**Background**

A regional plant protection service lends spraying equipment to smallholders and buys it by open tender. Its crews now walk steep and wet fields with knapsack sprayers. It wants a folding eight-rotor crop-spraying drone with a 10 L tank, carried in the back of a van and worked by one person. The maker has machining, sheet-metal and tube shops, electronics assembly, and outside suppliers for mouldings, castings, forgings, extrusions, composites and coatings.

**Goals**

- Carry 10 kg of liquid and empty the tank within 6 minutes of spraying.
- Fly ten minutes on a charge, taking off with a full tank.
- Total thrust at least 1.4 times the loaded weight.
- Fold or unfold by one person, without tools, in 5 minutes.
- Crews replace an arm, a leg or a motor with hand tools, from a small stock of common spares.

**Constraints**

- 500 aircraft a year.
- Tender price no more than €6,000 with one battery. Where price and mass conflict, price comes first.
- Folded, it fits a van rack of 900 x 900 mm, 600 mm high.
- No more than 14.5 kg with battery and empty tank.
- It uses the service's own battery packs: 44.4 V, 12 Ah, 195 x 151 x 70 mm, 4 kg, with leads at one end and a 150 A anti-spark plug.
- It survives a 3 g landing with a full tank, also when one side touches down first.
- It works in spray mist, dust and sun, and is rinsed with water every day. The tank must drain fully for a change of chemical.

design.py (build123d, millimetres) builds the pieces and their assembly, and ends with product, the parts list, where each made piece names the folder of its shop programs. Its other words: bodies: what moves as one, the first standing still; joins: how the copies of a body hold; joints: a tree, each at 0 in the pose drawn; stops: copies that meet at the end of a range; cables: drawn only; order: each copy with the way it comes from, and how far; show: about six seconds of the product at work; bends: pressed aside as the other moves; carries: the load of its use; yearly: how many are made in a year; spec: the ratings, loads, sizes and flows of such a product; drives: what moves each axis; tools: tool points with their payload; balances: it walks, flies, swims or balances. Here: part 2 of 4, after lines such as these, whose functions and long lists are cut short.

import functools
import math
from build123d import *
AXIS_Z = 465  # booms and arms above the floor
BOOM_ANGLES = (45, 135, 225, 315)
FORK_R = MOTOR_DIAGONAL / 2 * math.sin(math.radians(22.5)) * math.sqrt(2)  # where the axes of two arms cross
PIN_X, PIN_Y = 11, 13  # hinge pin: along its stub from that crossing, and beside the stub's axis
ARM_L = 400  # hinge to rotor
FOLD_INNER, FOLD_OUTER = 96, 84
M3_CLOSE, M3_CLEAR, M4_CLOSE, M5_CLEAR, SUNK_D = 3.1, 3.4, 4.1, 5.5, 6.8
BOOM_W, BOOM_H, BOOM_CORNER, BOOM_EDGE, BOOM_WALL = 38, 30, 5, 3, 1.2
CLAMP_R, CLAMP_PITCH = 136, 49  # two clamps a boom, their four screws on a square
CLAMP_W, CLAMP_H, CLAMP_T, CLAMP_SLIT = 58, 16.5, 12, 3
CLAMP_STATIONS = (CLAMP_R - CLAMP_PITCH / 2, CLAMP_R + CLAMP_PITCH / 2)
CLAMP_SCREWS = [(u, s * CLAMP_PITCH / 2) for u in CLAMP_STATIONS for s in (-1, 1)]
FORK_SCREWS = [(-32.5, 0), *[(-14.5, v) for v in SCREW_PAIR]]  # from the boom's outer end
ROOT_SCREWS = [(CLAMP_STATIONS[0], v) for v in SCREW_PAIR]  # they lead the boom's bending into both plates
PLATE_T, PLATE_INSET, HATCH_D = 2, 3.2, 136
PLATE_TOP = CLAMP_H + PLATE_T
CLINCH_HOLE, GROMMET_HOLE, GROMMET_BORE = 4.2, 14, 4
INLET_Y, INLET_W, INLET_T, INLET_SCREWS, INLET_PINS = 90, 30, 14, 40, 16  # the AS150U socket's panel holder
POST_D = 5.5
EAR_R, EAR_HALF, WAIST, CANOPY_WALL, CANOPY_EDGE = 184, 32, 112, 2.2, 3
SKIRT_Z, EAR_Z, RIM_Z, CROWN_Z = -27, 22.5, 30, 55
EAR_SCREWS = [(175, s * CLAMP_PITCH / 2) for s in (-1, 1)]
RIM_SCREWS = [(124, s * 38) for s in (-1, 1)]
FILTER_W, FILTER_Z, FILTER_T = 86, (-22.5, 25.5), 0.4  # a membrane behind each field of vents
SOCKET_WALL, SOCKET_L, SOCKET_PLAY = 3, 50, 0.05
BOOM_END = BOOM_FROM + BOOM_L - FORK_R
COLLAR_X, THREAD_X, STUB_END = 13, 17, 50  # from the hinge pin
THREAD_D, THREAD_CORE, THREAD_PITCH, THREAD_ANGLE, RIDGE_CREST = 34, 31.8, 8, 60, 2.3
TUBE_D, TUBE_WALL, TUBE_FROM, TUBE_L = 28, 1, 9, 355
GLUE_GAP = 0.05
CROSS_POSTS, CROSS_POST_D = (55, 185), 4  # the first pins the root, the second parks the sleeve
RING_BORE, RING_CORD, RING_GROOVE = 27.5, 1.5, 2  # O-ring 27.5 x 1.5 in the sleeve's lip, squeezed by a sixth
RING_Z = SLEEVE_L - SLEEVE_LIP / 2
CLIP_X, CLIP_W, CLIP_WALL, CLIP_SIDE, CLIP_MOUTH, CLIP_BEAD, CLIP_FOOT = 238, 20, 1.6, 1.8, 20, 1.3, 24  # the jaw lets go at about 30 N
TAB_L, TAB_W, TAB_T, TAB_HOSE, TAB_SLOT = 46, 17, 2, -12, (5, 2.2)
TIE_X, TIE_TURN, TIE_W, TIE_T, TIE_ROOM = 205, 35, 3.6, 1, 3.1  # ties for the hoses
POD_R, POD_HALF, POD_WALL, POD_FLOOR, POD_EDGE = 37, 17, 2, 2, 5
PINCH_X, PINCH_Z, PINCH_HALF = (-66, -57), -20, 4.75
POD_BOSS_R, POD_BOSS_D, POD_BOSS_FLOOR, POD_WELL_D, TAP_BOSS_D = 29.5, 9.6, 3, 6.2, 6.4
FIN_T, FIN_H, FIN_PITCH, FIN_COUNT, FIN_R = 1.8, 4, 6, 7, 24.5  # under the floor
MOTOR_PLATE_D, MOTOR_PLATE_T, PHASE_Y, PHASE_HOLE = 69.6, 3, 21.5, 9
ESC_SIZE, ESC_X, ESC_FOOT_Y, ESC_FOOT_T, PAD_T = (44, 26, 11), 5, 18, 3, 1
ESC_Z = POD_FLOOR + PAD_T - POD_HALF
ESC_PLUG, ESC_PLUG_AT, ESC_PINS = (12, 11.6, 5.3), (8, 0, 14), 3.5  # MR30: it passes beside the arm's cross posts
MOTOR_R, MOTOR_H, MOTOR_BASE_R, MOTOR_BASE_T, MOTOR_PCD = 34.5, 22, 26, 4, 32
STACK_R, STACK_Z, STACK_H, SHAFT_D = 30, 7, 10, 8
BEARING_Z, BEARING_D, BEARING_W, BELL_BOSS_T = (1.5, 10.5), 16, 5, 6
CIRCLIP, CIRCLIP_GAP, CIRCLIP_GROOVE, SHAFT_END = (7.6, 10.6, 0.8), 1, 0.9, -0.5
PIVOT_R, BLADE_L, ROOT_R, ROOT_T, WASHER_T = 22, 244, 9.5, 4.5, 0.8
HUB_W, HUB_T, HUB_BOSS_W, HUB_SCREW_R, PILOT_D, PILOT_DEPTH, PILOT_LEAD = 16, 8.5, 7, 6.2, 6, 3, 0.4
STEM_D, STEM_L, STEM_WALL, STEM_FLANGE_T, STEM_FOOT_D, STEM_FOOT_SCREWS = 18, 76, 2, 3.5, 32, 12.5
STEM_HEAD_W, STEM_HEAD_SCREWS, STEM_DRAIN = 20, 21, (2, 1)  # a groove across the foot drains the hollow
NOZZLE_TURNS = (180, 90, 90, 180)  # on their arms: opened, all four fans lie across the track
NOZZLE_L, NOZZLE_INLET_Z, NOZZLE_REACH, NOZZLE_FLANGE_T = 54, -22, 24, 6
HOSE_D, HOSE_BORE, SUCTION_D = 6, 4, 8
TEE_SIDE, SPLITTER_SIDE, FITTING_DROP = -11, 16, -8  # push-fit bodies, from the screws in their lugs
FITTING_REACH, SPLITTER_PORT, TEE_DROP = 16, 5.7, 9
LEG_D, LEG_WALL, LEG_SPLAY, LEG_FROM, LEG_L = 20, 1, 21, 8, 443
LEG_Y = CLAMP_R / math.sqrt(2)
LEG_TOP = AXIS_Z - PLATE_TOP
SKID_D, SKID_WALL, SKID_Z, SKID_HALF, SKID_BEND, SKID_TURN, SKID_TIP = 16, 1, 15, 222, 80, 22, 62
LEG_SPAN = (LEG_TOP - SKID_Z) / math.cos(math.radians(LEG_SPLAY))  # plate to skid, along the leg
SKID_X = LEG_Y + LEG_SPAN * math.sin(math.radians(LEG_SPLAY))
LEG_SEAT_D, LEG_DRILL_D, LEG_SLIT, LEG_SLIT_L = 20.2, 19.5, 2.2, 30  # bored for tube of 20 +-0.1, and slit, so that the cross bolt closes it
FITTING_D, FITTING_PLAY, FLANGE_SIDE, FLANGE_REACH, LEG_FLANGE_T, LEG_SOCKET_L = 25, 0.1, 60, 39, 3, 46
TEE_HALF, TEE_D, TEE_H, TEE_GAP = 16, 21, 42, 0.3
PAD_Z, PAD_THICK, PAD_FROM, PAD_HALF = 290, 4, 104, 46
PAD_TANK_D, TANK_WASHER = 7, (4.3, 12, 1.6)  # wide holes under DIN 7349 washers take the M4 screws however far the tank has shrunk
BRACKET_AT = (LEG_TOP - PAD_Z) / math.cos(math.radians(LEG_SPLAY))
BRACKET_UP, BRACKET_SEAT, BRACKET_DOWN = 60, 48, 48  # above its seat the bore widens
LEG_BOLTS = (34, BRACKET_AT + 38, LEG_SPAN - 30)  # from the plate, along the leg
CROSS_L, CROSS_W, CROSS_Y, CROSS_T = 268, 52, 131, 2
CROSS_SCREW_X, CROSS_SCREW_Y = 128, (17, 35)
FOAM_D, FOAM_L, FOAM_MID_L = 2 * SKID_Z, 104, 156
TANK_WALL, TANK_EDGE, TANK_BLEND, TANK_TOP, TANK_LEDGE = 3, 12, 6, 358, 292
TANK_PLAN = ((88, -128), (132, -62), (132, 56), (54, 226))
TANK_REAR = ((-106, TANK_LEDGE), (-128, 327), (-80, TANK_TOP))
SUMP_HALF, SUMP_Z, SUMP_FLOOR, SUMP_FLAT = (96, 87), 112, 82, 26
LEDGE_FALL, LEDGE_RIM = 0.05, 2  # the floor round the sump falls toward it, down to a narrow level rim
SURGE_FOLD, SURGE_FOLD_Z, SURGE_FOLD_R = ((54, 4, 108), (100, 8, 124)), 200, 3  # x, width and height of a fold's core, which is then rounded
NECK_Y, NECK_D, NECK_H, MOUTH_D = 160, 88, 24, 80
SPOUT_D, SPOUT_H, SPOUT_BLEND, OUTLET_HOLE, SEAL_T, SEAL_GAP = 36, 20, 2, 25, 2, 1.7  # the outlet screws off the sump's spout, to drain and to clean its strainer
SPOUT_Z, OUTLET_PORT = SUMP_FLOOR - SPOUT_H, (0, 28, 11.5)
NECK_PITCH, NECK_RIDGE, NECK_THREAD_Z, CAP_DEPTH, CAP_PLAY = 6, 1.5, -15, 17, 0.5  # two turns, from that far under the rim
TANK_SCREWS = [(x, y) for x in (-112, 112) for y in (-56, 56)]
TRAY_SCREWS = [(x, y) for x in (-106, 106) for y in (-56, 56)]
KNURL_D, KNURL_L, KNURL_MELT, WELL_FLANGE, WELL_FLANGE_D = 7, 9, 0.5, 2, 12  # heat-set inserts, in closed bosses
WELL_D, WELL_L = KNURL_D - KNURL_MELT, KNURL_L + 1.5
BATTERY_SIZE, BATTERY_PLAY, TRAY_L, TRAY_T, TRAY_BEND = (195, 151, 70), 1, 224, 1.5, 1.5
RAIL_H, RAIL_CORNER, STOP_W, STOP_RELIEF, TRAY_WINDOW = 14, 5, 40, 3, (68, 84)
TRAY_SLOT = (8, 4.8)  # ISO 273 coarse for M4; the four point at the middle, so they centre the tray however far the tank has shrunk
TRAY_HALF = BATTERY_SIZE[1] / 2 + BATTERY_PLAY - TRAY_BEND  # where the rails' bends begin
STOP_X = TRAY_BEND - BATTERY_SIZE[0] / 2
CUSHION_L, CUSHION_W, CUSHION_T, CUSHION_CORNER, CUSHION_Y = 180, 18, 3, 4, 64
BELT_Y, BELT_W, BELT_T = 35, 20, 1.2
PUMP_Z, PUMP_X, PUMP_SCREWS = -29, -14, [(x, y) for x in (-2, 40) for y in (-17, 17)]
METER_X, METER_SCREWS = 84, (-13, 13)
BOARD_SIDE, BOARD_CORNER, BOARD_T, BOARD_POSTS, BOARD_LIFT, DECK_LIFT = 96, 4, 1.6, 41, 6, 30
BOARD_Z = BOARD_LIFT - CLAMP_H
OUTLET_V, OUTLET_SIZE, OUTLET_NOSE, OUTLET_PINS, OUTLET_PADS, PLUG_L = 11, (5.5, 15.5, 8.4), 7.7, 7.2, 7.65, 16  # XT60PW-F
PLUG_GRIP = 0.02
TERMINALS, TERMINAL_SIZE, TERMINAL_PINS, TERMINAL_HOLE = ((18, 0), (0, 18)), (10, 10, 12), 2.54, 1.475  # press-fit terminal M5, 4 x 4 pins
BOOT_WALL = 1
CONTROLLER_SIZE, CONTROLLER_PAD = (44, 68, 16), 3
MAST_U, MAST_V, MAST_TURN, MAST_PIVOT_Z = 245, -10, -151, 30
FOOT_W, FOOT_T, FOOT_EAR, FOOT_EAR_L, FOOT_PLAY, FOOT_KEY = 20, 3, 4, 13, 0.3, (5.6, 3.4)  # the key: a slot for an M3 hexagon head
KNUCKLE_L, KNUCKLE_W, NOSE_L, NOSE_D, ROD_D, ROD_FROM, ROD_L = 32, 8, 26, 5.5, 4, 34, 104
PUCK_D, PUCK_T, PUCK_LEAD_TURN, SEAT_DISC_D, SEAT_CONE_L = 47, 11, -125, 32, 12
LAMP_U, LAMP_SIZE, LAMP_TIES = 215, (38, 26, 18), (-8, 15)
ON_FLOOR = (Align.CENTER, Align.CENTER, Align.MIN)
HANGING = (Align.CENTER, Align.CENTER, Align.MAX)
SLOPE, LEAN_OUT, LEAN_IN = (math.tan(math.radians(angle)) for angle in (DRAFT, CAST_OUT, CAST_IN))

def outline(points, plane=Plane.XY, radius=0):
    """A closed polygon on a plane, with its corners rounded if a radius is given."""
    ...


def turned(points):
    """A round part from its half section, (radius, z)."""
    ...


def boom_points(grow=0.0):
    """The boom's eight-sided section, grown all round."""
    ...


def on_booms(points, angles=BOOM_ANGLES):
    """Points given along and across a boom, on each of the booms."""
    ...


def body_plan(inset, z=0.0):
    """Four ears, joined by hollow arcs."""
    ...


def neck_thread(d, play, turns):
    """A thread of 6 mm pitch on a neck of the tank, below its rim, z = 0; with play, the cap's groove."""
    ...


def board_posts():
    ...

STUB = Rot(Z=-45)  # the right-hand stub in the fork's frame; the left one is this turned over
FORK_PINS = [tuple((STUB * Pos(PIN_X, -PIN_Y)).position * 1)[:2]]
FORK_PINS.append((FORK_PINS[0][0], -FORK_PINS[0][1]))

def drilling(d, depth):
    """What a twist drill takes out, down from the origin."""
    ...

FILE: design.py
def make_nozzle_stem():
    """A tube that hangs from the origin. Two screws clock its head under the pod, and two the nozzle under its foot."""
    r, reach = STEM_D / 2, STEM_FOOT_D / 2 + 1
    ridge = [(-reach, 0), (reach, 0), (reach, STEM_FLANGE_T - reach * SLOPE), (0, STEM_FLANGE_T), (-reach, STEM_FLANGE_T - reach * SLOPE)]
    with BuildPart() as stem:
        with BuildPart():
            with BuildSketch():
                SlotOverall(2 * STEM_HEAD_SCREWS + 10, STEM_HEAD_W)
                with GridLocations(2 * STEM_HEAD_SCREWS, 0, 2, 1):
                    Circle(M3_CLEAR / 2, mode=Mode.SUBTRACT)
            extrude(amount=-STEM_FLANGE_T)
            extrude(outline([(y, -z) for y, z in ridge], Plane.YZ), STEM_L, both=True, mode=Mode.INTERSECT)
        with BuildPart():
            with BuildSketch(Plane.XY.offset(-STEM_L)):
                Circle(STEM_FOOT_D / 2)
                with GridLocations(0, 2 * STEM_FOOT_SCREWS, 1, 2):
                    Circle(M3_CLEAR / 2, mode=Mode.SUBTRACT)
            extrude(amount=STEM_FLANGE_T)
            extrude(outline([(y, z - STEM_L) for y, z in ridge], Plane.YZ), STEM_L, both=True, mode=Mode.INTERSECT)
        Cylinder(r, STEM_L, align=HANGING)
        Cone(r - STEM_WALL - STEM_L * SLOPE, r - STEM_WALL, STEM_L, align=HANGING, mode=Mode.SUBTRACT)
        with Locations((0, 0, -STEM_L)):
            Box(STEM_FOOT_D + 2, *STEM_DRAIN, align=ON_FLOOR, mode=Mode.SUBTRACT)
    return stem.part


# ---------------------------------------------------------------- landing gear: the leg runs down -Z, outward is +X

LEVEL = Plane(origin=(0, 0, 0), x_dir=Vector(1, 0, 0).rotate(Axis.Y, LEG_SPLAY), z_dir=Vector(0, 0, 1).rotate(Axis.Y, LEG_SPLAY))
LEG_BORE = LEG_D / 2 + FITTING_PLAY / 2
SOCKET_ROOT_HOLES = on_booms([(u - CLAMP_R, v) for u, v in ROOT_SCREWS], (-45, 45))  # a pair for each hand, so that one socket fits every corner


def make_leg():
    with BuildPart() as leg:
        with BuildSketch(Plane.XY.offset(-LEG_FROM)):
            Circle(LEG_D / 2)
            Circle(LEG_D / 2 - LEG_WALL, mode=Mode.SUBTRACT)
        extrude(amount=-LEG_L)
        with Locations(Plane.XZ), Locations(*[(0, -s) for s in LEG_BOLTS[:2]]):
            Hole(M3_CLOSE / 2)
        with Locations(Plane.YZ), Locations((0, -LEG_BOLTS[2])):
            Hole(M3_CLOSE / 2)
    return leg.part


def leg_slit(mouth):
    """Up the inboard side of a leg's seat, from its mouth at z = mouth, to a round end."""
    half, end = LEG_SLIT / 2, mouth + LEG_SLIT_L
    flare = half + LEG_SLIT_L * LEAN_IN
    with BuildPart() as slit:
        extrude(outline([(-flare, mouth), (flare, mouth), (half, end), (-half, end)], Plane.YZ), FITTING_D, dir=(-1, 0, 0))
        fillet(slit.edges().filter_by(Axis.X).group_by(Axis.Z)[-1], half - 0.1)
    return slit.part


def socket_moulding():
    """Die-cast, since the four bolts of the boom's clamps and the two screws of its root are tightened on its flange."""
    r, depth = LEG_SEAT_D / 2 - 0.25, LEG_SOCKET_L - LEG_FROM
    with BuildPart() as socket:
        with Locations((0, 0, 8)):
            Cone(FITTING_D / 2 - 0.3, FITTING_D / 2 + 1, LEG_SOCKET_L + 8, align=HANGING)
        split(bisect_by=LEVEL, keep=Keep.BOTTOM)
        for drop, lean in ((0, 0), (LEG_FLANGE_T / LEVEL.z_dir.Z, 0.15)):
            with BuildSketch(Plane(Pos(Z=-drop) * LEVEL.location)) as flange:
                Rectangle(FLANGE_SIDE - 2 * lean, FLANGE_SIDE - 2 * lean, rotation=45)
                Rectangle(2 * (FLANGE_REACH - lean), 2 * (FLANGE_REACH - lean), mode=Mode.INTERSECT)
                fillet(flange.vertices(), 2)
        loft(ruled=True)
        fillet(socket.faces().filter_by(LEVEL).sort_by(Axis((0, 0, 0), LEVEL.z_dir))[0].inner_wires().edges(), 1.5)
        hollow = [(0, 8), (r + 0.2, 8), (r - 1.3, 1 - LEG_FROM), (r - 1.3, -LEG_FROM), (r - depth * LEAN_OUT, -LEG_FROM), (r, 1 - LEG_SOCKET_L), (r + 1, -LEG_SOCKET_L), (0, -LEG_SOCKET_L)]
        revolve(outline(hollow, Plane.XZ), Axis.Z, mode=Mode.SUBTRACT)
        add(leg_slit(-LEG_SOCKET_L), mode=Mode.SUBTRACT)
    return socket.part


def make_leg_socket():
    with BuildPart() as socket:
        add(socket_moulding())
        with Locations((0, 0, -LEG_FROM)):
            Cylinder(LEG_SEAT_D / 2, LEG_SOCKET_L, align=HANGING, mode=Mode.SUBTRACT)
        with Locations(LEVEL), PolarLocations(CLAMP_PITCH / math.sqrt(2), 4):
            Hole(M3_CLEAR / 2, 6)
        with Locations(LEVEL), Locations(*SOCKET_ROOT_HOLES):
            Hole(M5_CLEAR / 2, 6)
        with Locations(Plane.XZ), Locations((0, -LEG_BOLTS[0])):
            Hole(M3_CLOSE / 2)
    return socket.part


BRACKET_X = LEG_Y + BRACKET_AT * math.sin(math.radians(LEG_SPLAY))  # where the leg passes the pad's top
PAD_HOLES = [(CROSS_SCREW_X - BRACKET_X, s * y) for y in CROSS_SCREW_Y for s in (-1, 1)]
PAD_TANK_HOLES = [(TANK_SCREWS[-1][0] - BRACKET_X, s * (LEG_Y - TANK_SCREWS[-1][1])) for s in (-1, 1)]


def bracket_moulding():
    """A long sleeve with a level pad for the tank and the cross plate; the origin lies in the pad's top."""
    r, inner, edge = FITTING_D / 2, PAD_FROM - BRACKET_X, CROSS_SCREW_X + 8 - BRACKET_X
    pad = [(inner, -PAD_HALF), (edge, -PAD_HALF), (0, -r + 2), (0, r - 2), (edge, PAD_HALF), (inner, PAD_HALF)]
    with BuildPart() as bracket:
        revolve(outline([(0, BRACKET_UP), (r - 0.2, BRACKET_UP), (r + 0.5, 0), (r, -BRACKET_DOWN), (0, -BRACKET_DOWN)], Plane.XZ), Axis.Z)
        extrude(outline(pad, LEVEL, 3), PAD_THICK / LEVEL.z_dir.Z, dir=(0, 0, -1))
        toe = LEVEL.from_local_coords((edge - 12, 0, -1))
        with BuildPart(mode=Mode.ADD):
            extrude(outline([(toe.X, toe.Z), (2 - r, 0), (2 - r, BRACKET_UP - 6)], Plane.XZ), 3, both=True)
            extrude(outline([(-2, -5), (2, -5), (1.2, BRACKET_UP), (-1.2, BRACKET_UP)], Plane.YZ), 60, both=True, mode=Mode.INTERSECT)
        core = LEG_DRILL_D / 2 + 0.1
        hollow = [(0, BRACKET_UP), (core + 0.8, BRACKET_UP), (LEG_SEAT_D / 2, BRACKET_SEAT), (core, BRACKET_SEAT - 1), (core - BRACKET_UP * SLOPE, 0),
                  (core, 1 - BRACKET_DOWN), (core + 1, -BRACKET_DOWN), (0, -BRACKET_DOWN)]
        revolve(outline(hollow, Plane.XZ), Axis.Z, mode=Mode.SUBTRACT)
        add(leg_slit(-BRACKET_DOWN), mode=Mode.SUBTRACT)
    return bracket.part


def make_leg_bracket():
    with BuildPart() as bracket:
        add(bracket_moulding())
        Hole(LEG_SEAT_D / 2)
        with Locations(LEVEL):
            with Locations(*PAD_HOLES):
                Hole(M3_CLEAR / 2, 6)
            with Locations(*PAD_TANK_HOLES):
                Hole(PAD_TANK_D / 2, 6)
        with Locations(Plane.XZ), Locations((0, BRACKET_AT - LEG_BOLTS[1])):
            Hole(M3_CLOSE / 2)
    return bracket.part


def tee_room():
    """The seats of leg and skid, and the hollow between them."""
    foot = LEG_SPAN - LEG_FROM - LEG_L
    with BuildPart() as room:
        shape = [(0, 0), (LEG_BORE - 4, 0), (LEG_BORE - 1.5, foot - 0.1), (LEG_BORE, foot), (LEG_BORE, TEE_H + 1), (0, TEE_H + 1)]
        revolve(outline(shape, Plane.XZ), Axis.Z)
        Cylinder(SKID_D / 2 + FITTING_PLAY / 2, 2 * TEE_HALF + 2, rotation=(90, 0, 0))
    return room.part


def make_skid_tee():
    """One of two like shells, bolted through leg and skid; the origin lies on the skid's axis, Y."""
    r, foot = FITTING_D / 2, LEG_SPAN - LEG_FROM - LEG_L
    with BuildPart() as tee:
        revolve(outline([(0, 0), (TEE_D / 2 - 3, 0), (r, foot), (r, TEE_H), (0, TEE_H)], Plane.XZ), Axis.Z)
        Cylinder(TEE_D / 2, 2 * TEE_HALF, rotation=(90, 0, 0))
        add(tee_room(), mode=Mode.SUBTRACT)
        with Locations(Plane.YZ), Locations((0, 0), (0, LEG_SPAN - LEG_BOLTS[2])):
            Hole(M3_CLOSE / 2)
        split(bisect_by=Plane.YZ.offset(TEE_GAP))
    return tee.part


def make_skid():
    """Along Y, both ends turned up in the plane of its legs."""
    with BuildPart() as skid:
        with BuildLine(Plane.YZ) as path:
            Line((-SKID_HALF, 0), (SKID_HALF, 0))
            for way in (-1, 1):
                bend = JernArc((way * SKID_HALF, 0), (way, 0), SKID_BEND, way * SKID_TURN)
                Line(bend @ 1, bend @ 1 + (bend % 1) * SKID_TIP)
        wire = path.wire()
        with BuildSketch(Plane(wire @ 0, z_dir=wire % 0)):
            Circle(SKID_D / 2)
            Circle(SKID_D / 2 - SKID_WALL, mode=Mode.SUBTRACT)
        sweep(path=wire)
        with Locations(Plane.YZ), GridLocations(2 * LEG_Y, 0, 2, 1):
            Hole(M3_CLOSE / 2)
    return skid.part


def foam_sleeve(length):
    with BuildPart() as sleeve:
        with BuildSketch():
            Circle(FOAM_D / 2)
            Circle(SKID_D / 2, mode=Mode.SUBTRACT)
        extrude(amount=length / 2, both=True)
    return sleeve.part


def make_end_foam():
    return foam_sleeve(FOAM_L)


def make_middle_foam():
    return foam_sleeve(FOAM_MID_L)


CROSS_HOLES = [(s * CROSS_SCREW_X, CROSS_Y - LEG_Y - y) for s in (-1, 1) for y in CROSS_SCREW_Y]
PUMP_HOLES = [(PUMP_X + x, y) for x, y in PUMP_SCREWS] + [(METER_X, y) for y in METER_SCREWS]


def make_cross_plate():
    """The rear one carries the pump and the flow meter."""
    with BuildPart() as plate:
        with BuildSketch():
            RectangleRounded(CROSS_L, CROSS_W, 3)
            with Locations(*CROSS_HOLES, *PUMP_HOLES):
                Circle(M3_CLEAR / 2, mode=Mode.SUBTRACT)
        extrude(amount=CROSS_T)
    return plate.part


# ---------------------------------------------------------------- tank, where it stands in the product, and battery tray, on z = 0

FILLER, SPOUT = Pos(0, NECK_Y, TANK_TOP + NECK_H), Pos(Z=SPOUT_Z) * Rot(X=180)
TANK_INSERTS = [Pos(x, y, TANK_LEDGE) * Rot(X=180) for x, y in TANK_SCREWS] + [Pos(x, y, TANK_TOP) for x, y in TRAY_SCREWS]


def insert_well(wall):
    """The mould's pin for an insert, under z = 0; with a wall, the closed boss that the melt builds up over it."""
    with BuildPart() as well:
        Cylinder(WELL_D / 2 + wall, WELL_L + wall, align=HANGING)
        fillet(well.edges().sort_by(Axis.Z)[0], wall + 1.5)
        if wall:
            with Locations((0, 0, -wall)):
                Cone(WELL_D / 2 + wall, WELL_D / 2 + wall + 0.5, 0.5, align=HANGING)
    return well.part


def ledge_fall(wall):
    """What is taken from under the ledge, so that it falls to the sump from all sides; the inserts' flanges keep level seats."""
    level = TANK_LEDGE + wall
    with BuildPart() as under:
        for half, plane in zip(SUMP_HALF, (Plane.XZ, Plane.YZ)):
            rim = half + TANK_BLEND + LEDGE_RIM
            wedge = [(rim - 1, level - LEDGE_FALL), (rim + 150, level + 150 * LEDGE_FALL), (rim + 150, level - 5), (rim - 1, level - 5)]
            for way in (-1, 1):
                extrude(outline([(way * u, z) for u, z in wedge], plane), 300, both=True)
        if not wall:
            with Locations(*TANK_INSERTS[:4]):
                Cylinder(WELL_FLANGE_D / 2, 30, mode=Mode.SUBTRACT)
    return under.part


def surge_folds(wall):
    """The mould's blades, which fold the sump's sides inward; with a wall, the folds as the liquid meets them."""
    with BuildPart() as folds:
        for x, wide, high in SURGE_FOLD:
            with BuildSketch(Plane.YZ.offset(x)):
                with Locations((0, SURGE_FOLD_Z)):
                    Rectangle(wide, high)
        loft(ruled=True)
        offset(amount=SURGE_FOLD_R + wall)
        mirror(about=Plane.YZ)
    return folds.part


@functools.cache
def tank_form(wall):
    """The closed tank as a solid; with a wall, its room. A broad top rests on the legs' pads, a deep sump hangs between them."""
    def shrunk(points):
        return offset(outline(points), -TANK_EDGE, kind=Kind.INTERSECTION, mode=Mode.PRIVATE)

    plan = shrunk([*TANK_PLAN, *[(-x, y) for x, y in TANK_PLAN[::-1]]])
    side = shrunk([*TANK_REAR, (300, TANK_TOP), (300, TANK_LEDGE)])
    with BuildPart() as top:
        extrude(plan, 500, dir=(0, 0, 1))
        extrude(Plane.YZ * side, 200, both=True, mode=Mode.INTERSECT)
        offset(amount=TANK_EDGE - wall)
    with BuildPart() as sump:
        wide = [2 * (h - TANK_EDGE) for h in SUMP_HALF]
        for z, size in ((SUMP_FLOOR + TANK_EDGE, (2 * SUMP_FLAT,) * 2), (SUMP_Z + 5, wide)):
            with BuildSketch(Plane.XY.offset(z)):
                Rectangle(*size)
        loft(ruled=True)
        extrude(sump.faces().sort_by(Axis.Z)[-1], TANK_LEDGE + TANK_EDGE - SUMP_Z)
        offset(amount=TANK_EDGE - wall)
    with BuildPart() as form:
        add(top.part)
        add(sump.part)
        with Locations((0, NECK_Y, TANK_TOP - TANK_EDGE)):
            Cylinder(NECK_D / 2 - wall, NECK_H + TANK_EDGE - wall, align=ON_FLOOR)
        with Locations((0, 0, SPOUT_Z + wall)):
            Cylinder(SPOUT_D / 2 - wall, SPOUT_H + TANK_EDGE, align=ON_FLOOR)
        for z, blend, near in ((TANK_LEDGE + wall, TANK_BLEND, lambda b: max(-b.min.X, b.max.X) < SUMP_HALF[0] + 1 and max(-b.min.Y, b.max.Y) < SUMP_HALF[1] + 1),
                               (TANK_TOP - wall, TANK_BLEND, lambda b: abs(b.size.X - NECK_D + 2 * wall) < 0.1 and abs(b.size.Y - b.size.X) < 0.1),
                               (SUMP_FLOOR + wall, SPOUT_BLEND, lambda b: max(-b.min.X, b.max.X, -b.min.Y, b.max.Y) < SPOUT_D / 2 + 1)):
            fillet([e for e in form.edges() if abs((b := e.bounding_box()).min.Z - z) + b.size.Z < 0.01 and near(b)], blend + wall)
        if wall:
            fillet(form.edges().sort_by(Axis.Z)[0], SPOUT_BLEND)
        else:
            add([rim * turn for rim, d in ((FILLER, NECK_D), (SPOUT, SPOUT_D)) for turn in neck_thread(d, 0, range(2))])
        add([ledge_fall(wall), surge_folds(wall)], mode=Mode.SUBTRACT)
        with Locations(*TANK_INSERTS):
            add(insert_well(wall), mode=Mode.SUBTRACT)
    return form.part


def make_tank():
    """Only filler and spout pierce its wall."""
    with BuildPart() as tank:
        add(tank_form(0))
        add(tank_form(TANK_WALL), mode=Mode.SUBTRACT)
        with Locations(FILLER):
            Hole(MOUTH_D / 2, 2 * TANK_WALL)
        with Locations(SPOUT):
            Hole(OUTLET_HOLE / 2, 2 * TANK_WALL)
    return tank.part


def tray_floor():
    """Both ends are cut back to the pack's length for the straps, between ears for the screws."""
    with BuildSketch() as floor:
        Rectangle(TRAY_L, 2 * TRAY_HALF)
        with GridLocations(BATTERY_SIZE[0] + TRAY_L, 0, 2, 1):
            RectangleRounded(TRAY_L, 2 * BELT_Y + BELT_W + 6, 2, mode=Mode.SUBTRACT)
        with Locations((STOP_X, 0)):
            Rectangle(TRAY_L, STOP_W, align=(Align.MAX, Align.CENTER), mode=Mode.SUBTRACT)
            with GridLocations(0, STOP_W + STOP_RELIEF, 1, 2):
                Rectangle(2 * STOP_RELIEF, STOP_RELIEF, mode=Mode.SUBTRACT)
        with GridLocations(TRAY_WINDOW[0] + 14, 0, 2, 1):
            RectangleRounded(*TRAY_WINDOW, 8, mode=Mode.SUBTRACT)
        with Locations(*[Pos(x, y) * Rot(Z=math.degrees(math.atan2(y, x))) for x, y in TRAY_SCREWS]):
            SlotOverall(*TRAY_SLOT, mode=Mode.SUBTRACT)
    return floor.sketch


def tray_rail(length):
    """An edge along Y that is bent up toward +X."""
    outside = TRAY_BEND + TRAY_T
    with BuildPart() as rail:
        with BuildSketch(Plane.XZ), Locations((0, outside)):
            Circle(outside)
            Circle(TRAY_BEND, mode=Mode.SUBTRACT)
            Rectangle(outside, outside, align=(Align.MIN, Align.MAX), mode=Mode.INTERSECT)
            with Locations((TRAY_BEND, 0)):
                Rectangle(TRAY_T, RAIL_H - outside, align=Align.MIN)
        extrude(amount=length / 2, both=True)
        fillet(rail.edges().filter_by(Axis.X).group_by(Axis.Z)[-1], RAIL_CORNER)
    return rail.part


TRAY_RAILS = ((Pos(X=STOP_X) * Rot(Z=180), STOP_W), (Pos(Y=TRAY_HALF) * Rot(Z=90), TRAY_L), (Pos(Y=-TRAY_HALF) * Rot(Z=-90), TRAY_L))


def make_battery_tray():
    """A channel: its rails guide the pack and carry it from end to end."""
    with BuildPart() as tray:
        extrude(tray_floor(), TRAY_T)
        add([at * tray_rail(length) for at, length in TRAY_RAILS])
    return tray.part


def make_battery_cushion():
    with BuildPart() as cushion:
        with BuildSketch():
            RectangleRounded(CUSHION_W, CUSHION_L, CUSHION_CORNER)
        extrude(amount=CUSHION_T)
    return cushion.part


# ---------------------------------------------------------------- antenna mast: it lies along X

FOOT_PIVOT_Z = MAST_PIVOT_Z - CLAMP_H
FOOT_FORK = Pos(0, MAST_V) * Rot(Z=MAST_TURN)
FOOT_SLOT, FOOT_SLOT_W = FOOT_FORK * Pos(Y=-FOOT_PLAY / 2), KNUCKLE_W + FOOT_PLAY


def make_mast_foot():
    """Stands on a boom clamp. The floor between its ears stops the mast both lying and upright.
    A slot in one ear keys the screw's hexagon head, so that the thumb nut draws the knuckle against the other and the mast can't undo it."""
    with BuildPart() as foot:
        with BuildSketch():
            RectangleRounded(FOOT_W, CLAMP_W, 3)
            with GridLocations(0, CLAMP_PITCH, 1, 2):
                Circle(M3_CLEAR / 2, mode=Mode.SUBTRACT)
        extrude(amount=FOOT_T)
        with Locations(FOOT_SLOT):
            Box(FOOT_EAR_L, FOOT_SLOT_W + 2 * FOOT_EAR, FOOT_PIVOT_Z + 5, align=ON_FLOOR)
            with Locations((0, 0, FOOT_PIVOT_Z - KNUCKLE_W / 2)):
                Box(2 * FOOT_EAR_L, FOOT_SLOT_W, 20, align=ON_FLOOR, mode=Mode.SUBTRACT)
            with Locations(Pos(Z=FOOT_PIVOT_Z) * Rot(X=90)):
                Hole(M3_CLOSE / 2, 20)
            with Locations((0, 0, FOOT_PIVOT_Z - FOOT_KEY[1])):
                Box(FOOT_KEY[0], 10, 20, align=(Align.CENTER, Align.MAX, Align.MIN), mode=Mode.SUBTRACT)
    return foot.part


def knuckle_side(length):
    """One heel is round, the other square."""
    half = KNUCKLE_W / 2
    with BuildSketch() as side:
        with Locations((-half, 0)):
            Rectangle(length, KNUCKLE_W, align=(Align.MIN, Align.CENTER))
        fillet(side.vertices().sort_by(Axis((0, 0, 0), (1, 1, 0)))[0], half)
    return side.sketch


def make_mast_knuckle():
    """Z is its pivot and +Y is up; its turned nose takes the rod."""
    half, tip = KNUCKLE_W / 2, KNUCKLE_L - KNUCKLE_W / 2 + NOSE_L
    with BuildPart() as knuckle:
        extrude(knuckle_side(KNUCKLE_L), half, both=True)
        Hole(M3_CLOSE / 2)
        with Locations(Plane.YZ.offset(tip)):
            Cone(half - 0.1, NOSE_D / 2, NOSE_L, align=HANGING)
            add(drilling(ROD_D + 2 * GLUE_GAP, tip - ROD_FROM), mode=Mode.SUBTRACT)
    return knuckle.part


def seat_profile():
    return [(4, -SEAT_CONE_L), (5, -7), (9, -2.5), (SEAT_DISC_D / 2, -2), (SEAT_DISC_D / 2, 0)]


def make_antenna_seat():
    """Its face for the puck is z = 0."""
    with BuildPart() as seat:
        revolve(outline([(0, -SEAT_CONE_L), *seat_profile(), (0, 0)], Plane.XZ), Axis.Z)
        Hole(ROD_D / 2 + GLUE_GAP, 2 * SEAT_CONE_L)
    return seat.part


# ---------------------------------------------------------------- bought: fasteners

@functools.cache
def make_screw(kind, d, length):
    """ISO 4762 "cap", ISO 7380 "button" or ISO 10642 "sunk"."""
    r, tip = d / 2, 0.12 * d
    shank = [(0, -length), (r - tip, -length), (r, tip - length)]
    with BuildPart() as screw:
        if kind == "button":
            head, top, key = {3: (2.85, 1.65, 2), 4: (3.8, 2.2, 2.5), 5: (4.75, 2.75, 3)}[d]
            with BuildSketch(Plane.XZ):
                with BuildLine():
                    Polyline((0.4 * d, top), (0, top), *shank, (r, 0), (head, 0), (head, 0.15 * top))
                    ThreePointArc((head, 0.15 * top), (0.74 * head, 0.7 * top), (0.4 * d, top))
                make_face()
            revolve(axis=Axis.Z)
        elif kind == "cap":
            head, top, key = {3: (2.75, 3, 2.5), 4: (3.5, 4, 3), 5: (4.25, 5, 4)}[d]
            add(turned([*shank, (r, 0), (head, 0), (head, 0.9 * top), (head - 0.08 * d, top), (0, top)]))
        else:
            top, key = 0, 2
            add(turned([*shank, (r, -0.62 * d), (1.12 * d, 0), (0, 0)]))
        with BuildSketch(Plane.XY.offset(top)):
            RegularPolygon(key / 2, 6, major_radius=False)
        extrude(amount=-0.4 * d, mode=Mode.SUBTRACT)
    return screw.part


@functools.cache
def make_lock_nut(d):
    flats, hexagon, high = {3: (5.5, 2.4, 4), 4: (7, 3.2, 5)}[d]
    with BuildPart() as nut:
        with BuildSketch():
            RegularPolygon(flats / 2, 6, major_radius=False)
        extrude(amount=hexagon)
        with Locations((0, 0, hexagon)):
            Cone(0.47 * flats, 0.4 * flats, high - hexagon, align=ON_FLOOR)
        Hole(d / 2)
    return nut.part


def make_hex_screw(length):
    """ISO 4017 M3; its flats look along X."""
    with BuildPart() as screw:
        with BuildSketch():
            RegularPolygon(5.5 / 2, 6, major_radius=False, rotation=30)
        extrude(amount=2)
        add(turned([(0, -length), (1.14, -length), (1.5, 0.36 - length), (1.5, 0), (0, 0)]))
    return screw.part


def make_sleeve_ring():
    with BuildPart() as seal:
        Torus((RING_BORE + RING_CORD) / 2, RING_CORD / 2)
    return seal.part


def ring(bore, outside, high):
    return turned([(bore / 2, 0), (outside / 2, 0), (outside / 2, high), (bore / 2, high)])


def make_standoff(length):
    with BuildPart() as post:
        with BuildSketch():
            RegularPolygon(POST_D / 2, 6, major_radius=False)
        extrude(amount=length)
        Hole(3 / 2)
    return post.part


def make_cross_post():
    """The barrel of a binding post, through the arm from z = 0 down."""
    return turned([(0, 1.2), (2.6, 1.2), (3.5, 0.5), (3.5, 0), (2, 0), (2, -TUBE_D), (1.5, -TUBE_D), (1.5, 9 - TUBE_D), (0, 9 - TUBE_D)])


def make_tank_insert():
    """Its flange stands on z = 0."""
    r, flange = WELL_D / 2 + PLUG_GRIP, WELL_FLANGE_D / 2
    return turned([(2, WELL_FLANGE), (flange, WELL_FLANGE), (flange, 0), (r, 0), (r, -KNURL_L), (2, -KNURL_L)])


def make_tapping_screw():
    return turned([(0, 2.4), (1.8, 2.4), (2.75, 1.4), (2.75, 0), (1.45, 0), (1.45, -7.2), (0.3, -9.5), (0, -9.5)])


def make_clinch_nut():
    return turned([(1.5, -0.9), (2.1, -0.9), (2.1, 0), (3.15, 0), (3.15, 1.5), (1.5, 1.5)])


def make_thumb_nut():
    return turned([(1.5, 0), (3, 0), (3, 3.9), (6, 3.9), (6, 6.9), (1.5, 6.9)])


def make_grommet():
    """Its membrane is pierced for the cable."""
    r, bore, top = GROMMET_HOLE / 2, GROMMET_BORE / 2, PLATE_T + 1.5
    return turned([(bore, -1.5), (r + 2, -1.5), (r + 2, 0), (r, 0), (r, PLATE_T), (r + 2, PLATE_T), (r + 2, top), (r - 1.5, top), (r - 1.5, -0.7), (bore, -0.7)])


def make_vent_filter():
    """It lies on the inside of the canopy's front wall, in the canopy's frame."""
    floor = SKIRT_Z - 1
    with BuildPart() as membrane:
        extrude(body_plan(CANOPY_WALL - 1, floor), CROWN_Z - floor, taper=1)
        extrude(body_plan(CANOPY_WALL - 1 + FILTER_T, floor), CROWN_Z - floor, taper=1, mode=Mode.SUBTRACT)
        with Locations((0, WAIST, FILTER_Z[0])):
            Box(FILTER_W, 40, FILTER_Z[1] - FILTER_Z[0], align=ON_FLOOR, mode=Mode.INTERSECT)
    return membrane.part


def cable_tie(loop):
    """A band drawn tight round a sketch in XY, with its head at the top."""
    with BuildPart() as tie:
        with BuildSketch():
            offset(loop, TIE_T)
            with Locations((0, loop.bounding_box().max.Y)):
                Rectangle(4.5, 3.5, align=(Align.CENTER, Align.MIN))
            add(loop, mode=Mode.SUBTRACT)
        extrude(amount=TIE_W / 2, both=True)
    return tie.part


def make_tab_tie():
    """Through the tab's slots and round the hose; the tab lies on y = 0."""
    with BuildSketch() as loop:
        Rectangle(2 * TIE_ROOM, TAB_T + TIE_ROOM, align=(Align.CENTER, Align.MIN))
        with Locations((0, TAB_T + TIE_ROOM)):
            Circle(TIE_ROOM)
    return cable_tie(loop.sketch)


def make_arm_tie():
    """Round the arm, Z, and the hose that lies on it toward +Y."""
    r, hose = TUBE_D / 2, TUBE_D / 2 + TIE_ROOM
    up = (r - TIE_ROOM) / hose
    side = math.sqrt(1 - up * up)
    with BuildSketch() as loop:
        with BuildLine():
            big = ThreePointArc((-r * side, r * up), (0, -r), (r * side, r * up))
            small = ThreePointArc((TIE_ROOM * side, hose + TIE_ROOM * up), (0, hose + TIE_ROOM), (-TIE_ROOM * side, hose + TIE_ROOM * up))
            Line(big @ 1, small @ 0)
            Line(small @ 1, big @ 0)
        make_face()
    return cable_tie(loop.sketch)


def make_lamp_tie():
    """Round the lamp, which stands on the origin, and the boom beside it toward -X."""
    half, high, off = LAMP_SIZE[1] / 2, LAMP_SIZE[2], (BOOM_W + LAMP_SIZE[1]) / 2
    return cable_tie(outline([(half, 0), (half, high), (-half, high), *[(y - off, z) for y, z in boom_points()[2:7]]]))


def case(size, radius=2.0):
    """A plain housing on z = 0."""
    with BuildPart() as box:
        with BuildSketch():
            RectangleRounded(size[0], size[1], radius)
        extrude(amount=size[2])
    return box.part


# ---------------------------------------------------------------- bought: the rotor's motor

def make_motor_base():
    low, high = BEARING_Z[0] + BEARING_W, BEARING_Z[1]
    r, top = BEARING_D / 2, BEARING_Z[1] + BEARING_W
    with BuildPart() as base:
        add(turned([(r, 0), (MOTOR_BASE_R, 0), (MOTOR_BASE_R, MOTOR_BASE_T), (12, MOTOR_BASE_T), (12, STACK_Z), (11, STACK_Z), (11, top), (r, top),
                    (r, high), (r - 1, high), (r - 1, low), (r, low)]))
        with PolarLocations(MOTOR_PCD / 2, 4, 45):
            Hole(3 / 2)
    return base.part


def make_motor_stack():
    with BuildPart() as stack:
        with BuildSketch(Plane.XY.offset(STACK_Z)):
            Circle(20)
            with PolarLocations(24, 24):
                Rectangle(10, 2.2)
            with PolarLocations(STACK_R - 0.8, 24):
                Rectangle(1.3, 6)
            Circle(11, mode=Mode.SUBTRACT)
        extrude(amount=STACK_H)
    return stack.part


def make_motor_winding():
    """A coil on each tooth, joined by the end turns."""
    with BuildPart() as winding:
        with BuildSketch(Plane.XY.offset(STACK_Z - 1.5)):
            with PolarLocations(24.3, 24):
                Rectangle(8, 4.8)
        extrude(amount=STACK_H + 3)
        with Locations((0, 0, MOTOR_BASE_T)):
            add(ring(41.5, 47, STACK_Z - MOTOR_BASE_T - 1))
        with BuildSketch(Plane.XY.offset(STACK_Z)):
            with PolarLocations(24, 24):
                Rectangle(10, 2.2)
        extrude(amount=STACK_H, mode=Mode.SUBTRACT)
    return winding.part


def make_motor_bell():
    """The bell, with its flux ring and its shaft, which is grooved for the circlip."""
    r, top, boss, pilot = SHAFT_D / 2, BEARING_Z[1] + BEARING_W, MOTOR_H - BELL_BOSS_T, PILOT_D / 2 - 0.04
    with BuildPart() as bell:
        add(turned([(0, SHAFT_END), (r, SHAFT_END), (r, top), (r + 1, top), (r + 1, boss), (9.5, boss), (9.5, MOTOR_H - 4), (15, MOTOR_H - 2), (29, MOTOR_H - 2),
                    (MOTOR_R - 2, MOTOR_H - 4), (MOTOR_R - 2, 3), (MOTOR_R, 3), (MOTOR_R, MOTOR_H - 4), (MOTOR_R - 4.5, MOTOR_H),
                    (pilot, MOTOR_H), (pilot, MOTOR_H + 2), (pilot - 0.5, MOTOR_H + 2.5), (0, MOTOR_H + 2.5)]))
        with Locations((0, 0, MOTOR_H)), GridLocations(2 * HUB_SCREW_R, 0, 2, 1):
            Hole(3 / 2, MOTOR_H - top)
        with BuildSketch(Plane.XY.offset(BEARING_Z[0])):
            Circle(SHAFT_D)
            Circle(CIRCLIP[0] / 2, mode=Mode.SUBTRACT)
        extrude(amount=-CIRCLIP_GROOVE, mode=Mode.SUBTRACT)
    return bell.part

def make_motor_circlip():
    """Under the lower bearing's inner ring: the rotor's thrust lifts the aircraft by it."""
    with BuildPart() as circlip:
        with BuildSketch(Plane.XY.offset(BEARING_Z[0])):
            Circle(CIRCLIP[1] / 2)
            Circle(CIRCLIP[0] / 2, mode=Mode.SUBTRACT)
            Rectangle(SHAFT_D, CIRCLIP_GAP, align=(Align.MIN, Align.CENTER), mode=Mode.SUBTRACT)
        extrude(amount=-CIRCLIP[2])
    return circlip.part


def make_motor_magnets():
    with BuildPart() as magnets:
        with BuildSketch(Plane.XY.offset(STACK_Z - 0.5)):
            Circle(MOTOR_R - 2)
            Circle(STACK_R + 0.4, mode=Mode.SUBTRACT)
            with PolarLocations(STACK_R + 1, 28):
                Rectangle(2.2, 1.2, mode=Mode.SUBTRACT)
        extrude(amount=STACK_H + 1)
    return magnets.part


def controller_nose(grip=0.0):
    """Along -X; a cut corner keys the plug."""
    side, high = 4.8 + grip, 1.7 + grip
    return extrude(outline([(side, -high), (side, high), (1.5 - side, high), (-side, 0), (-side, -high)], Plane.YZ), 5, dir=(-1, 0, 0), mode=Mode.PRIVATE)


def make_motor_controller():
    """Potted in an aluminium tray, whose two feet stand beside the thermal pad; its socket looks into the arm."""
    with BuildPart() as unit:
        add(case(ESC_SIZE))
        with BuildSketch(Plane.XY.offset(-PAD_T)):
            SlotCenterToCenter(2 * ESC_FOOT_Y, TAP_BOSS_D, rotation=90)
            Rectangle(*ESC_SIZE[:2], mode=Mode.SUBTRACT)
            with GridLocations(0, 2 * ESC_FOOT_Y, 1, 2):
                Circle(M3_CLEAR / 2, mode=Mode.SUBTRACT)
        extrude(amount=ESC_FOOT_T)
        with Locations(ESC_PLUG_AT):
            Box(8, ESC_PLUG[1], 2 * (ESC_PLUG_AT[2] - ESC_SIZE[2]), align=(Align.MIN, Align.CENTER, Align.CENTER))
            add(controller_nose(PLUG_GRIP))
    return unit.part


def make_controller_plug():
    with BuildPart() as plug:
        Box(*ESC_PLUG, align=(Align.MAX, Align.CENTER, Align.CENTER))
        add(controller_nose(), mode=Mode.SUBTRACT)
    return plug.part


# ---------------------------------------------------------------- bought: liquid circuit

NOZZLE_TAPS = on_booms([(STEM_FOOT_SCREWS, 0)], range(0, 360, 90))


def make_nozzle_body():
    """Hangs by a flange with four inserts, so that it is set in quarter turns. Drip valve and fan lie along X, the hose comes in from +Y."""
    r, t = STEM_FOOT_D / 2, NOZZLE_FLANGE_T
    with BuildPart() as body:
        add(turned([(0, 0), (r, 0), (r, -t), (10, -t), (10, 14 - NOZZLE_L), (11, 14 - NOZZLE_L), (11, 4 - NOZZLE_L), (0, 4 - NOZZLE_L)]))
        with Locations(Pos(Z=NOZZLE_INLET_Z) * Rot(Y=90)):
            add(turned([(0, 0), (8, 0), (8, 16), (12, 16), (12, 29), (10, 31), (0, 31)]))
        with Locations(Pos(Z=NOZZLE_INLET_Z) * Rot(X=-90)):
            Cylinder(6.5, NOZZLE_REACH, align=ON_FLOOR)
            Cylinder(HOSE_BORE / 2, NOZZLE_REACH, align=ON_FLOOR, mode=Mode.SUBTRACT)
        with Locations((0, 0, NOZZLE_INLET_Z + 3)):
            Cylinder(HOSE_BORE / 2 + 0.5, NOZZLE_L, align=HANGING, mode=Mode.SUBTRACT)
        with Locations(*NOZZLE_TAPS):
            Hole(3 / 2, t)
    return body.part


def make_nozzle_cap():
    """The quarter-turn cap, which keys its flat-fan tip along X."""
    low = 4 - NOZZLE_L
    with BuildPart() as cap:
        add(turned([(0.5, low), (11, low), (11, low + 9), (15, low + 9), (15, low - 5), (9, low - 8), (5, low - 8), (4, low - 13), (0.5, low - 13)]))
        with Locations((0, 0, low + 2)), PolarLocations(17, 2, 90):
            Box(7, 4, 12)
        with Locations((0, 0, low - 13)):
            Box(10, 1.2, 3, mode=Mode.SUBTRACT)
    return cap.part


def push_fitting(side, screw_hole, ports):
    """Push-fit ports for 6 mm hose round one chamber; it hangs under z = 0 by the lug at the origin."""
    port = turned([(0, 0), (4, 0), (4, 6), (5.5, 6), (5.5, FITTING_REACH - 2.5), (4.8, FITTING_REACH - 2.5), (4.8, FITTING_REACH), (0, FITTING_REACH)])
    wide = 9 + 2 * max(abs(at.position.Y) for at in ports)
    with BuildPart() as fitting:
        with BuildSketch():
            SlotCenterPoint((0, side / 2), (0, 0), 10)
            Circle(screw_hole / 2, mode=Mode.SUBTRACT)
        extrude(amount=-2)
        with Locations((0, side, 0)):
            Box(8, 8, 5, align=HANGING)
        with Locations((0, side, FITTING_DROP)):
            Box(9, wide, 9)
            add([at * port for at in ports])
            Box(5, wide - 4, 5, mode=Mode.SUBTRACT)
            with Locations(*ports):
                Cylinder(HOSE_BORE / 2, FITTING_REACH, align=ON_FLOOR, mode=Mode.SUBTRACT)
    return fitting.part


def make_hose_tee():
    return push_fitting(TEE_SIDE, M3_CLEAR, [Rot(Y=90), Rot(Y=-90), Rot(X=180)])


def make_hose_splitter(hand):
    return push_fitting(hand * SPLITTER_SIDE, M5_CLEAR, [Rot(Y=-90), Pos(Y=SPLITTER_PORT) * Rot(Y=90), Pos(Y=-SPLITTER_PORT) * Rot(Y=90)])


def make_tank_cap():
    """Its gasket lies on the mouth's rim, z = 0."""
    r, outside = NECK_D / 2 + CAP_PLAY, NECK_D / 2 + 4
    with BuildPart() as cap:
        add(turned([(1, 0), (r, 0), (r, -CAP_DEPTH), (outside, -CAP_DEPTH), (outside, 1), (outside - 2, 3), (9, 3), (8, 7), (1, 7)]))
        with Locations((0, 0, -8)), PolarLocations(outside, 12, 15):
            Box(2, 5, 14)
        for turn in neck_thread(NECK_D, CAP_PLAY, range(-1, 2)):
            add(turn, mode=Mode.SUBTRACT)
    return cap.part


def make_outlet_seal():
    """A flat gasket on the spout's rim, z = 0, drawn before the outlet squeezes it."""
    return Pos(Z=SEAL_GAP - SEAL_T) * ring(OUTLET_HOLE + 1, SPOUT_D, SEAL_T)


def make_tank_outlet():
    """A cap for the spout, whose rim is z = 0, with a strainer inside and a swivelling push-fit elbow outside, toward +Y."""
    r, outside, floor = SPOUT_D / 2 + CAP_PLAY, SPOUT_D / 2 + 4, SEAL_GAP + 2.5
    with BuildPart() as outlet:
        add(turned([(0, -24), (9, -24), (10, SEAL_GAP), (r, SEAL_GAP), (r, -CAP_DEPTH), (outside, -CAP_DEPTH), (outside, floor), (7, floor),
                    (7, OUTLET_PORT[2] + 7), (0, OUTLET_PORT[2] + 7)]))
        with Locations((0, 0, -7)), PolarLocations(outside, 6):
            Box(3, 4, 16)
        for turn in neck_thread(SPOUT_D, CAP_PLAY, range(-1, 2)):
            add(turn, mode=Mode.SUBTRACT)
        with Locations(Pos(OUTLET_PORT) * Rot(X=90)):
            Cylinder(6.5, OUTLET_PORT[1], align=ON_FLOOR)
            Cylinder(SUCTION_D / 2 - 1, OUTLET_PORT[1], align=ON_FLOOR, mode=Mode.SUBTRACT)
        with Locations((0, 0, OUTLET_PORT[2] + 3)):
            Cylinder(4, OUTLET_PORT[2] + 25, align=HANGING, mode=Mode.SUBTRACT)
        with PolarLocations(0, 3):
            Box(22, 1.5, 21, align=HANGING, mode=Mode.SUBTRACT)
    return outlet.part


def make_pump_body():
    """Hangs under z = 0 along X: foot, diaphragm head with its two ports, and the motor's stator."""
    with BuildPart() as pump:
        with Locations((19, 0, 0)):
            Box(52, 44, 5, align=HANGING)
        with Locations(Pos(Z=PUMP_Z) * Rot(Y=90)):
            add(turned([(0, -34), (17, -34), (17, -10), (22, -10), (22, 4), (26, 8), (26, 46), (20, 52), (6.5, 52), (6.5, 64), (0, 64)]))
            with Locations((0, 0, 36)):
                Cylinder(HOSE_BORE / 2, 28, align=ON_FLOOR, mode=Mode.SUBTRACT)
        with Locations((38, 0, PUMP_Z + 3)):
            Cylinder(6.5, 43, align=HANGING)
            Cylinder(SUCTION_D / 2 - 1, 43, align=HANGING, mode=Mode.SUBTRACT)
        with Locations(*PUMP_SCREWS):
            Hole(3 / 2, 5)
    return pump.part


def make_pump_rotor():
    return turned([(0, -34.1), (17.1, -34.1), (17.1, -10.5), (22, -10.5), (22, -36), (19, -39), (0, -39)])


def make_flow_meter():
    with BuildPart() as meter:
        Box(12, 36, 5, align=HANGING)
        with Locations((0, 0, -4)):
            Cylinder(9, 14, align=HANGING)
        with Locations((0, 0, PUMP_Z)):
            Cylinder(13, 24)
            Cylinder(6.5, 44, rotation=(0, 90, 0))
            Cylinder(HOSE_BORE / 2, 44, rotation=(0, 90, 0), mode=Mode.SUBTRACT)
        with Locations(*[(0, y) for y in METER_SCREWS]):
            Hole(3 / 2, 5)
    return meter.part


# ---------------------------------------------------------------- bought: supply and avionics

def make_battery_strap():
    """Round the battery and its tray from end to end, in the plane XZ: it shuts the pack's way out."""
    high = TRAY_T + CUSHION_T + BATTERY_SIZE[2]
    with BuildPart() as strap:
        with BuildSketch(Plane.XZ):
            with Locations((0, high / 2)):
                RectangleRounded(BATTERY_SIZE[0] + 2 * BELT_T, high + 2 * BELT_T, BELT_T)
                Rectangle(BATTERY_SIZE[0], high, mode=Mode.SUBTRACT)
        extrude(amount=BELT_W / 2, both=True)
    return strap.part


def make_inlet():
    """The battery's panel socket; its flange lies on z = 0 and its mouth looks down."""
    with BuildPart() as inlet:
        add(Pos(Z=-8) * case((INLET_W, INLET_T, 15)))
        add(case((INLET_SCREWS + 8, INLET_T - 2, 4), 3))
        add(Pos(Z=-8) * case((INLET_W - 3, INLET_T - 3, 10)), mode=Mode.SUBTRACT)
        with GridLocations(INLET_SCREWS, 0, 2, 1):
            Hole(3 / 2)
    return inlet.part


def make_battery_plug():
    with BuildPart() as plug:
        add(Pos(Z=-8) * case((INLET_W - 3 + 2 * PLUG_GRIP, INLET_T - 3 + 2 * PLUG_GRIP, 9.5)))
        add(Pos(Z=-24) * case((INLET_W, INLET_T, 16)))
    return plug.part


def socket_nose(grip=0.0):
    """Two cut corners key the plug."""
    side, low, high = 6.9 + grip, 1 - grip, 7.4 + grip
    return extrude(outline([(side, low), (side, high), (-4.9, high), (-side, 5.4), (-side, 3), (-4.9, low)], Plane.YZ), OUTLET_NOSE, dir=(1, 0, 0), mode=Mode.PRIVATE)


def make_motor_socket():
    """Its nose stands out over the board's edge, x = 0."""
    with BuildPart() as socket:
        Box(*OUTLET_SIZE, align=(Align.MAX, Align.CENTER, Align.MIN))
        add(socket_nose(PLUG_GRIP))
    return socket.part


def make_motor_plug():
    with BuildPart() as plug:
        with Locations((0, 0, 0.2)):
            Box(PLUG_L, OUTLET_SIZE[1], OUTLET_SIZE[2] - 0.2, align=(Align.MIN, Align.CENTER, Align.MIN))
        add(socket_nose(), mode=Mode.SUBTRACT)
    return plug.part


def make_power_terminal():
    with BuildPart() as terminal:
        Box(*TERMINAL_SIZE, align=ON_FLOOR)
        with GridLocations(TERMINAL_PINS, TERMINAL_PINS, 4, 4):
            Cylinder(TERMINAL_HOLE / 2 + PLUG_GRIP, 3, align=HANGING)
        with Locations((0, 0, TERMINAL_SIZE[2])):
            Hole(5 / 2, 10)
    return terminal.part


def make_cable_lug():
    """Its barrel points along +Y."""
    with BuildPart() as lug:
        with BuildSketch():
            SlotCenterPoint((0, 5), (0, 0), 11)
            Circle(2.65, mode=Mode.SUBTRACT)
        extrude(amount=2)
        with Locations(Pos(0, 9, 4) * Rot(X=-90)):
            Cylinder(3.9, 14, align=ON_FLOOR)
    return lug.part


def make_terminal_boot():
    """Stretched over a lug and its screw, in the lug's frame; open underneath and toward +Y."""
    with BuildPart() as boot:
        for grow, mode in ((BOOT_WALL, Mode.ADD), (0, Mode.SUBTRACT)):
            with BuildSketch(Plane.XY.offset(-8)):
                SlotCenterPoint((0, 5), (0, 0), 14.2 + 2 * grow)
            extrude(amount=16 + grow, mode=mode)
        with Locations(Pos(0, 16, 4) * Rot(X=-90)):
            Cylinder(3.9 + BOOT_WALL, 7, align=ON_FLOOR)
            Cylinder(3.9, 7, align=ON_FLOOR, mode=Mode.SUBTRACT)
    return boot.part


def make_flight_controller():
    """Rows of keyed sockets along both sides and both ends."""
    with BuildPart() as unit:
        add(case(CONTROLLER_SIZE, 4))
        chamfer(unit.faces().sort_by(Axis.Z)[-1].edges(), 1.5)
        with Locations((0, 0, 7)):
            with GridLocations(CONTROLLER_SIZE[0], 9, 2, 6):
                Box(2, 7, 5, mode=Mode.SUBTRACT)
            with GridLocations(11, CONTROLLER_SIZE[1], 3, 2):
                Box(8, 2, 5, mode=Mode.SUBTRACT)
    return unit.part


def make_mast_rod():
    with BuildPart() as rod:
        Cylinder(ROD_D / 2, ROD_L, align=ON_FLOOR)
    return rod.part


PUCK_LEAD = Rot(Z=PUCK_LEAD_TURN) * Pos(PUCK_D / 2 + 2.5, 0, PUCK_T / 2) * Rot(Y=90)


def make_antenna_puck():
    """Its lead leaves by a sleeve in the rim."""
    r = PUCK_D / 2
    with BuildPart() as puck:
        add(turned([(0, 0), (r - 4, 0), (r, 3), (r, PUCK_T - 3), (r - 9, PUCK_T), (0, PUCK_T)]))
        fillet(puck.edges().filter_by(GeomType.CIRCLE).group_by(SortBy.RADIUS)[-1], 2)
        with Locations(PUCK_LEAD):
            Cylinder(2.4, 5, align=HANGING)
    return puck.part


# ---------------------------------------------------------------- where everything stands

CENTRE, OVER = Pos(Z=AXIS_Z), Rot(X=180)
BOOMS = [CENTRE * Rot(Z=a) for a in BOOM_ANGLES]
FORKS = [boom * Pos(X=FORK_R) for boom in BOOMS]
BOOM_ENDS = [fork * Pos(X=BOOM_END) for fork in FORKS]
ROOT_CLAMPS = [boom * Pos(X=CLAMP_STATIONS[0]) for boom in BOOMS]
BOOM_CLAMPS = [boom * Pos(X=CLAMP_STATIONS[1]) for boom in BOOMS] + [BOOMS[1] * Pos(X=MAST_U)]
ROOT_BOLTS = [CENTRE * Pos(*at) for at in on_booms(ROOT_SCREWS)]

# Arms 1 to 8, anticlockwise from above. Odd ones turn their rotors clockwise.
# name, fold, where the sleeve is parked, the hub's angle to the arm, each blade's angle to the arm
ARMS = (("front right", FOLD_OUTER, 69, 105, (185, 179)),
        ("nose right", FOLD_OUTER, 101, 73, (181, 176)),
        ("nose left", FOLD_INNER, 93, 108, (184, 178)),
        ("front left", FOLD_OUTER, 133, 78, (188, 182)),
        ("rear left", FOLD_INNER, 61, 124, (205, 200)),
        ("tail left", FOLD_OUTER, 61, 71, (183, 177)),
        ("tail right", FOLD_INNER, 81, 105, (181, 175)),
        ("rear right", FOLD_INNER, 121, 70, (181, 175)))
EIGHT = range(len(ARMS))
INNER = [k for k in EIGHT if ARMS[k][1] == FOLD_INNER]
OUTER_OF = {2: 1, 4: 3, 6: 5, 7: 0}  # the arm that each inner one clips
RED_PODS, SPRAYING, TABBED, TIED = (1, 2), (4, 5, 6, 7), (4, 6), (5, 7)
HAND = [1 - 2 * (k % 2) for k in EIGHT]

STUBS = [FORKS[k // 2] * Rot(X=180 * (k % 2)) * STUB for k in EIGHT]
HINGES = [FORKS[k // 2] * Pos(*FORK_PINS[k % 2]) for k in EIGHT]
ROOTS = [STUBS[k] * Pos(PIN_X, -PIN_Y) * Rot(Z=-ARMS[k][1]) * Pos(Y=PIN_Y) for k in EIGHT]
UPRIGHT = [ROOTS[k] * Rot(X=180 * (k % 2)) for k in EIGHT]
SLEEVE_TURNS = [360 * (ARMS[k][2] - THREAD_X) / THREAD_PITCH for k in EIGHT]  # degrees to the lock
SLEEVES = [ROOTS[k] * Rot(X=SLEEVE_TURNS[k]) * Plane.YZ.offset(ARMS[k][2]).location for k in EIGHT]
CROSS_PINS = [root * Pos(X=x) * Rot(X=-90) for root in ROOTS for x in CROSS_POSTS]
SLEEVE_RINGS = [sleeve * Pos(Z=RING_Z) for sleeve in SLEEVES]
CLIPS = {k: UPRIGHT[k] * Plane((CLIP_X, 0, 0), x_dir=(0, HAND[k], 0), z_dir=(HAND[k], 0, 0)).location for k in INNER}
TABS = [CLIPS[k] * Pos(Y=-CLIP_FOOT) * Rot(X=90) for k in TABBED]
ARM_TIES = {k: UPRIGHT[k] * Pos(X=TIE_X) * Rot(X=180 - HAND[k] * TIE_TURN) * Plane.YZ.location for k in TIED}
PODS = [arm * Pos(X=ARM_L) for arm in UPRIGHT]
PINCHES = [pod * Pos(x, 0, PINCH_Z) * Rot(X=-90 * HAND[k]) for k, pod in enumerate(PODS) for x in PINCH_X]
ESCS = [pod * Pos(ESC_X, 0, ESC_Z) for pod in PODS]
ESC_PLUGS = [esc * Pos(ESC_PLUG_AT) for esc in ESCS]
MOTOR_PLATES = [pod * Pos(Z=POD_HALF - MOTOR_PLATE_T) for pod in PODS]
MOTORS = [pod * Pos(Z=POD_HALF) for pod in PODS]
BELLS = [MOTORS[k] * Rot(Z=ARMS[k][3]) for k in EIGHT]
HUBS = [bell * Pos(Z=MOTOR_H) for bell in BELLS]
PIVOTS = [hub * Rot(Z=180 * j) * Pos(X=PIVOT_R) for hub in HUBS for j in (0, 1)]
BLADE_FOLDS = [ARMS[k][4][j] - ARMS[k][3] - 180 * j for k in EIGHT for j in (0, 1)]
BLADES = [pivot * Pos(Z=HUB_T + WASHER_T + ROOT_T / 2) * Rot(Z=fold) for pivot, fold in zip(PIVOTS, BLADE_FOLDS)]
STEMS = [PODS[k] * Pos(Z=-POD_HALF - FIN_H) for k in SPRAYING]
NOZZLES = [stem * Pos(Z=-STEM_L) * Rot(Z=turn) for stem, turn in zip(STEMS, NOZZLE_TURNS)]

CORNERS = [(x, y) for x in (-1, 1) for y in (-1, 1)]
LEGS = [Pos(x * LEG_Y, y * LEG_Y, LEG_TOP) * Rot(Z=90 - 90 * x) * Rot(Y=-LEG_SPLAY) for x, y in CORNERS]
# the sockets' bolts turn their low heads to the battery
LEG_PINS = [leg * Pos(Z=-s) * turn for leg, (x, y) in zip(LEGS, CORNERS) for s, turn in zip(LEG_BOLTS, (Rot(X=90 * x * y), Rot(X=90), Rot(Y=90)))]
LEG_PIN_HALF = [FITTING_D / 2, FITTING_D / 2 + 0.1, FITTING_D / 2] * 4
TEES = [leg * Pos(Z=-LEG_SPAN) for leg in LEGS]
SKIDS = [Pos(x * SKID_X, 0, SKID_Z) * Rot(Y=-x * LEG_SPLAY) for x in (-1, 1)]
CROSS_Z = PAD_Z - PAD_THICK - CROSS_T
CROSS_PLATES = [Rot(Z=turn) * Pos(0, -CROSS_Y, CROSS_Z) for turn in (0, 180)]
CROSS_BOLTS = [plate * Pos(*at) for plate in CROSS_PLATES for at in CROSS_HOLES]
PUMP, METER = CROSS_PLATES[0] * Pos(X=PUMP_X), CROSS_PLATES[0] * Pos(X=METER_X)
PUMP_SHAFT = PUMP * Pos(Z=PUMP_Z) * Rot(Y=90)
SOCKET_HALF = BOOM_H / 2 + SOCKET_WALL
FORK_BOLTS = [end * turn * Pos(x, y, SOCKET_HALF) for end in BOOM_ENDS for turn in (Location(), OVER) for x, y in FORK_SCREWS]
TEE_BOLTS = (15, 21)  # the rear forks' first screws underneath also hold a hose splitter
SPLITTERS = [FORK_BOLTS[i] * OVER for i in TEE_BOLTS]
EAR_TEE = BOOMS[3] * Pos(*EAR_SCREWS[0], -PLATE_TOP - TEE_DROP) * Rot(Z=45)

BOARD = BOOMS[0] * Pos(Z=BOARD_Z)
BOARD_TOP = BOARD * Pos(Z=BOARD_T)
OUTLETS = [BOARD_TOP * Rot(Z=90 * (k // 2)) * Pos(BOARD_SIDE / 2, -HAND[k] * OUTLET_V) for k in EIGHT]
LUGS = [BOARD_TOP * Pos(*at, TERMINAL_SIZE[2]) * Rot(Z=-45) for at in TERMINALS]
POSTS = [CENTRE * Pos(*at) for at in board_posts()]
RIM_POSTS = [CENTRE * Pos(*at) for at in on_booms(RIM_SCREWS)]
EAR_NUTS = [CENTRE * Pos(*at) for at in on_booms(EAR_SCREWS)]
FRAME_BOLTS = [CENTRE * Pos(*at) for at in on_booms(CLAMP_SCREWS)]
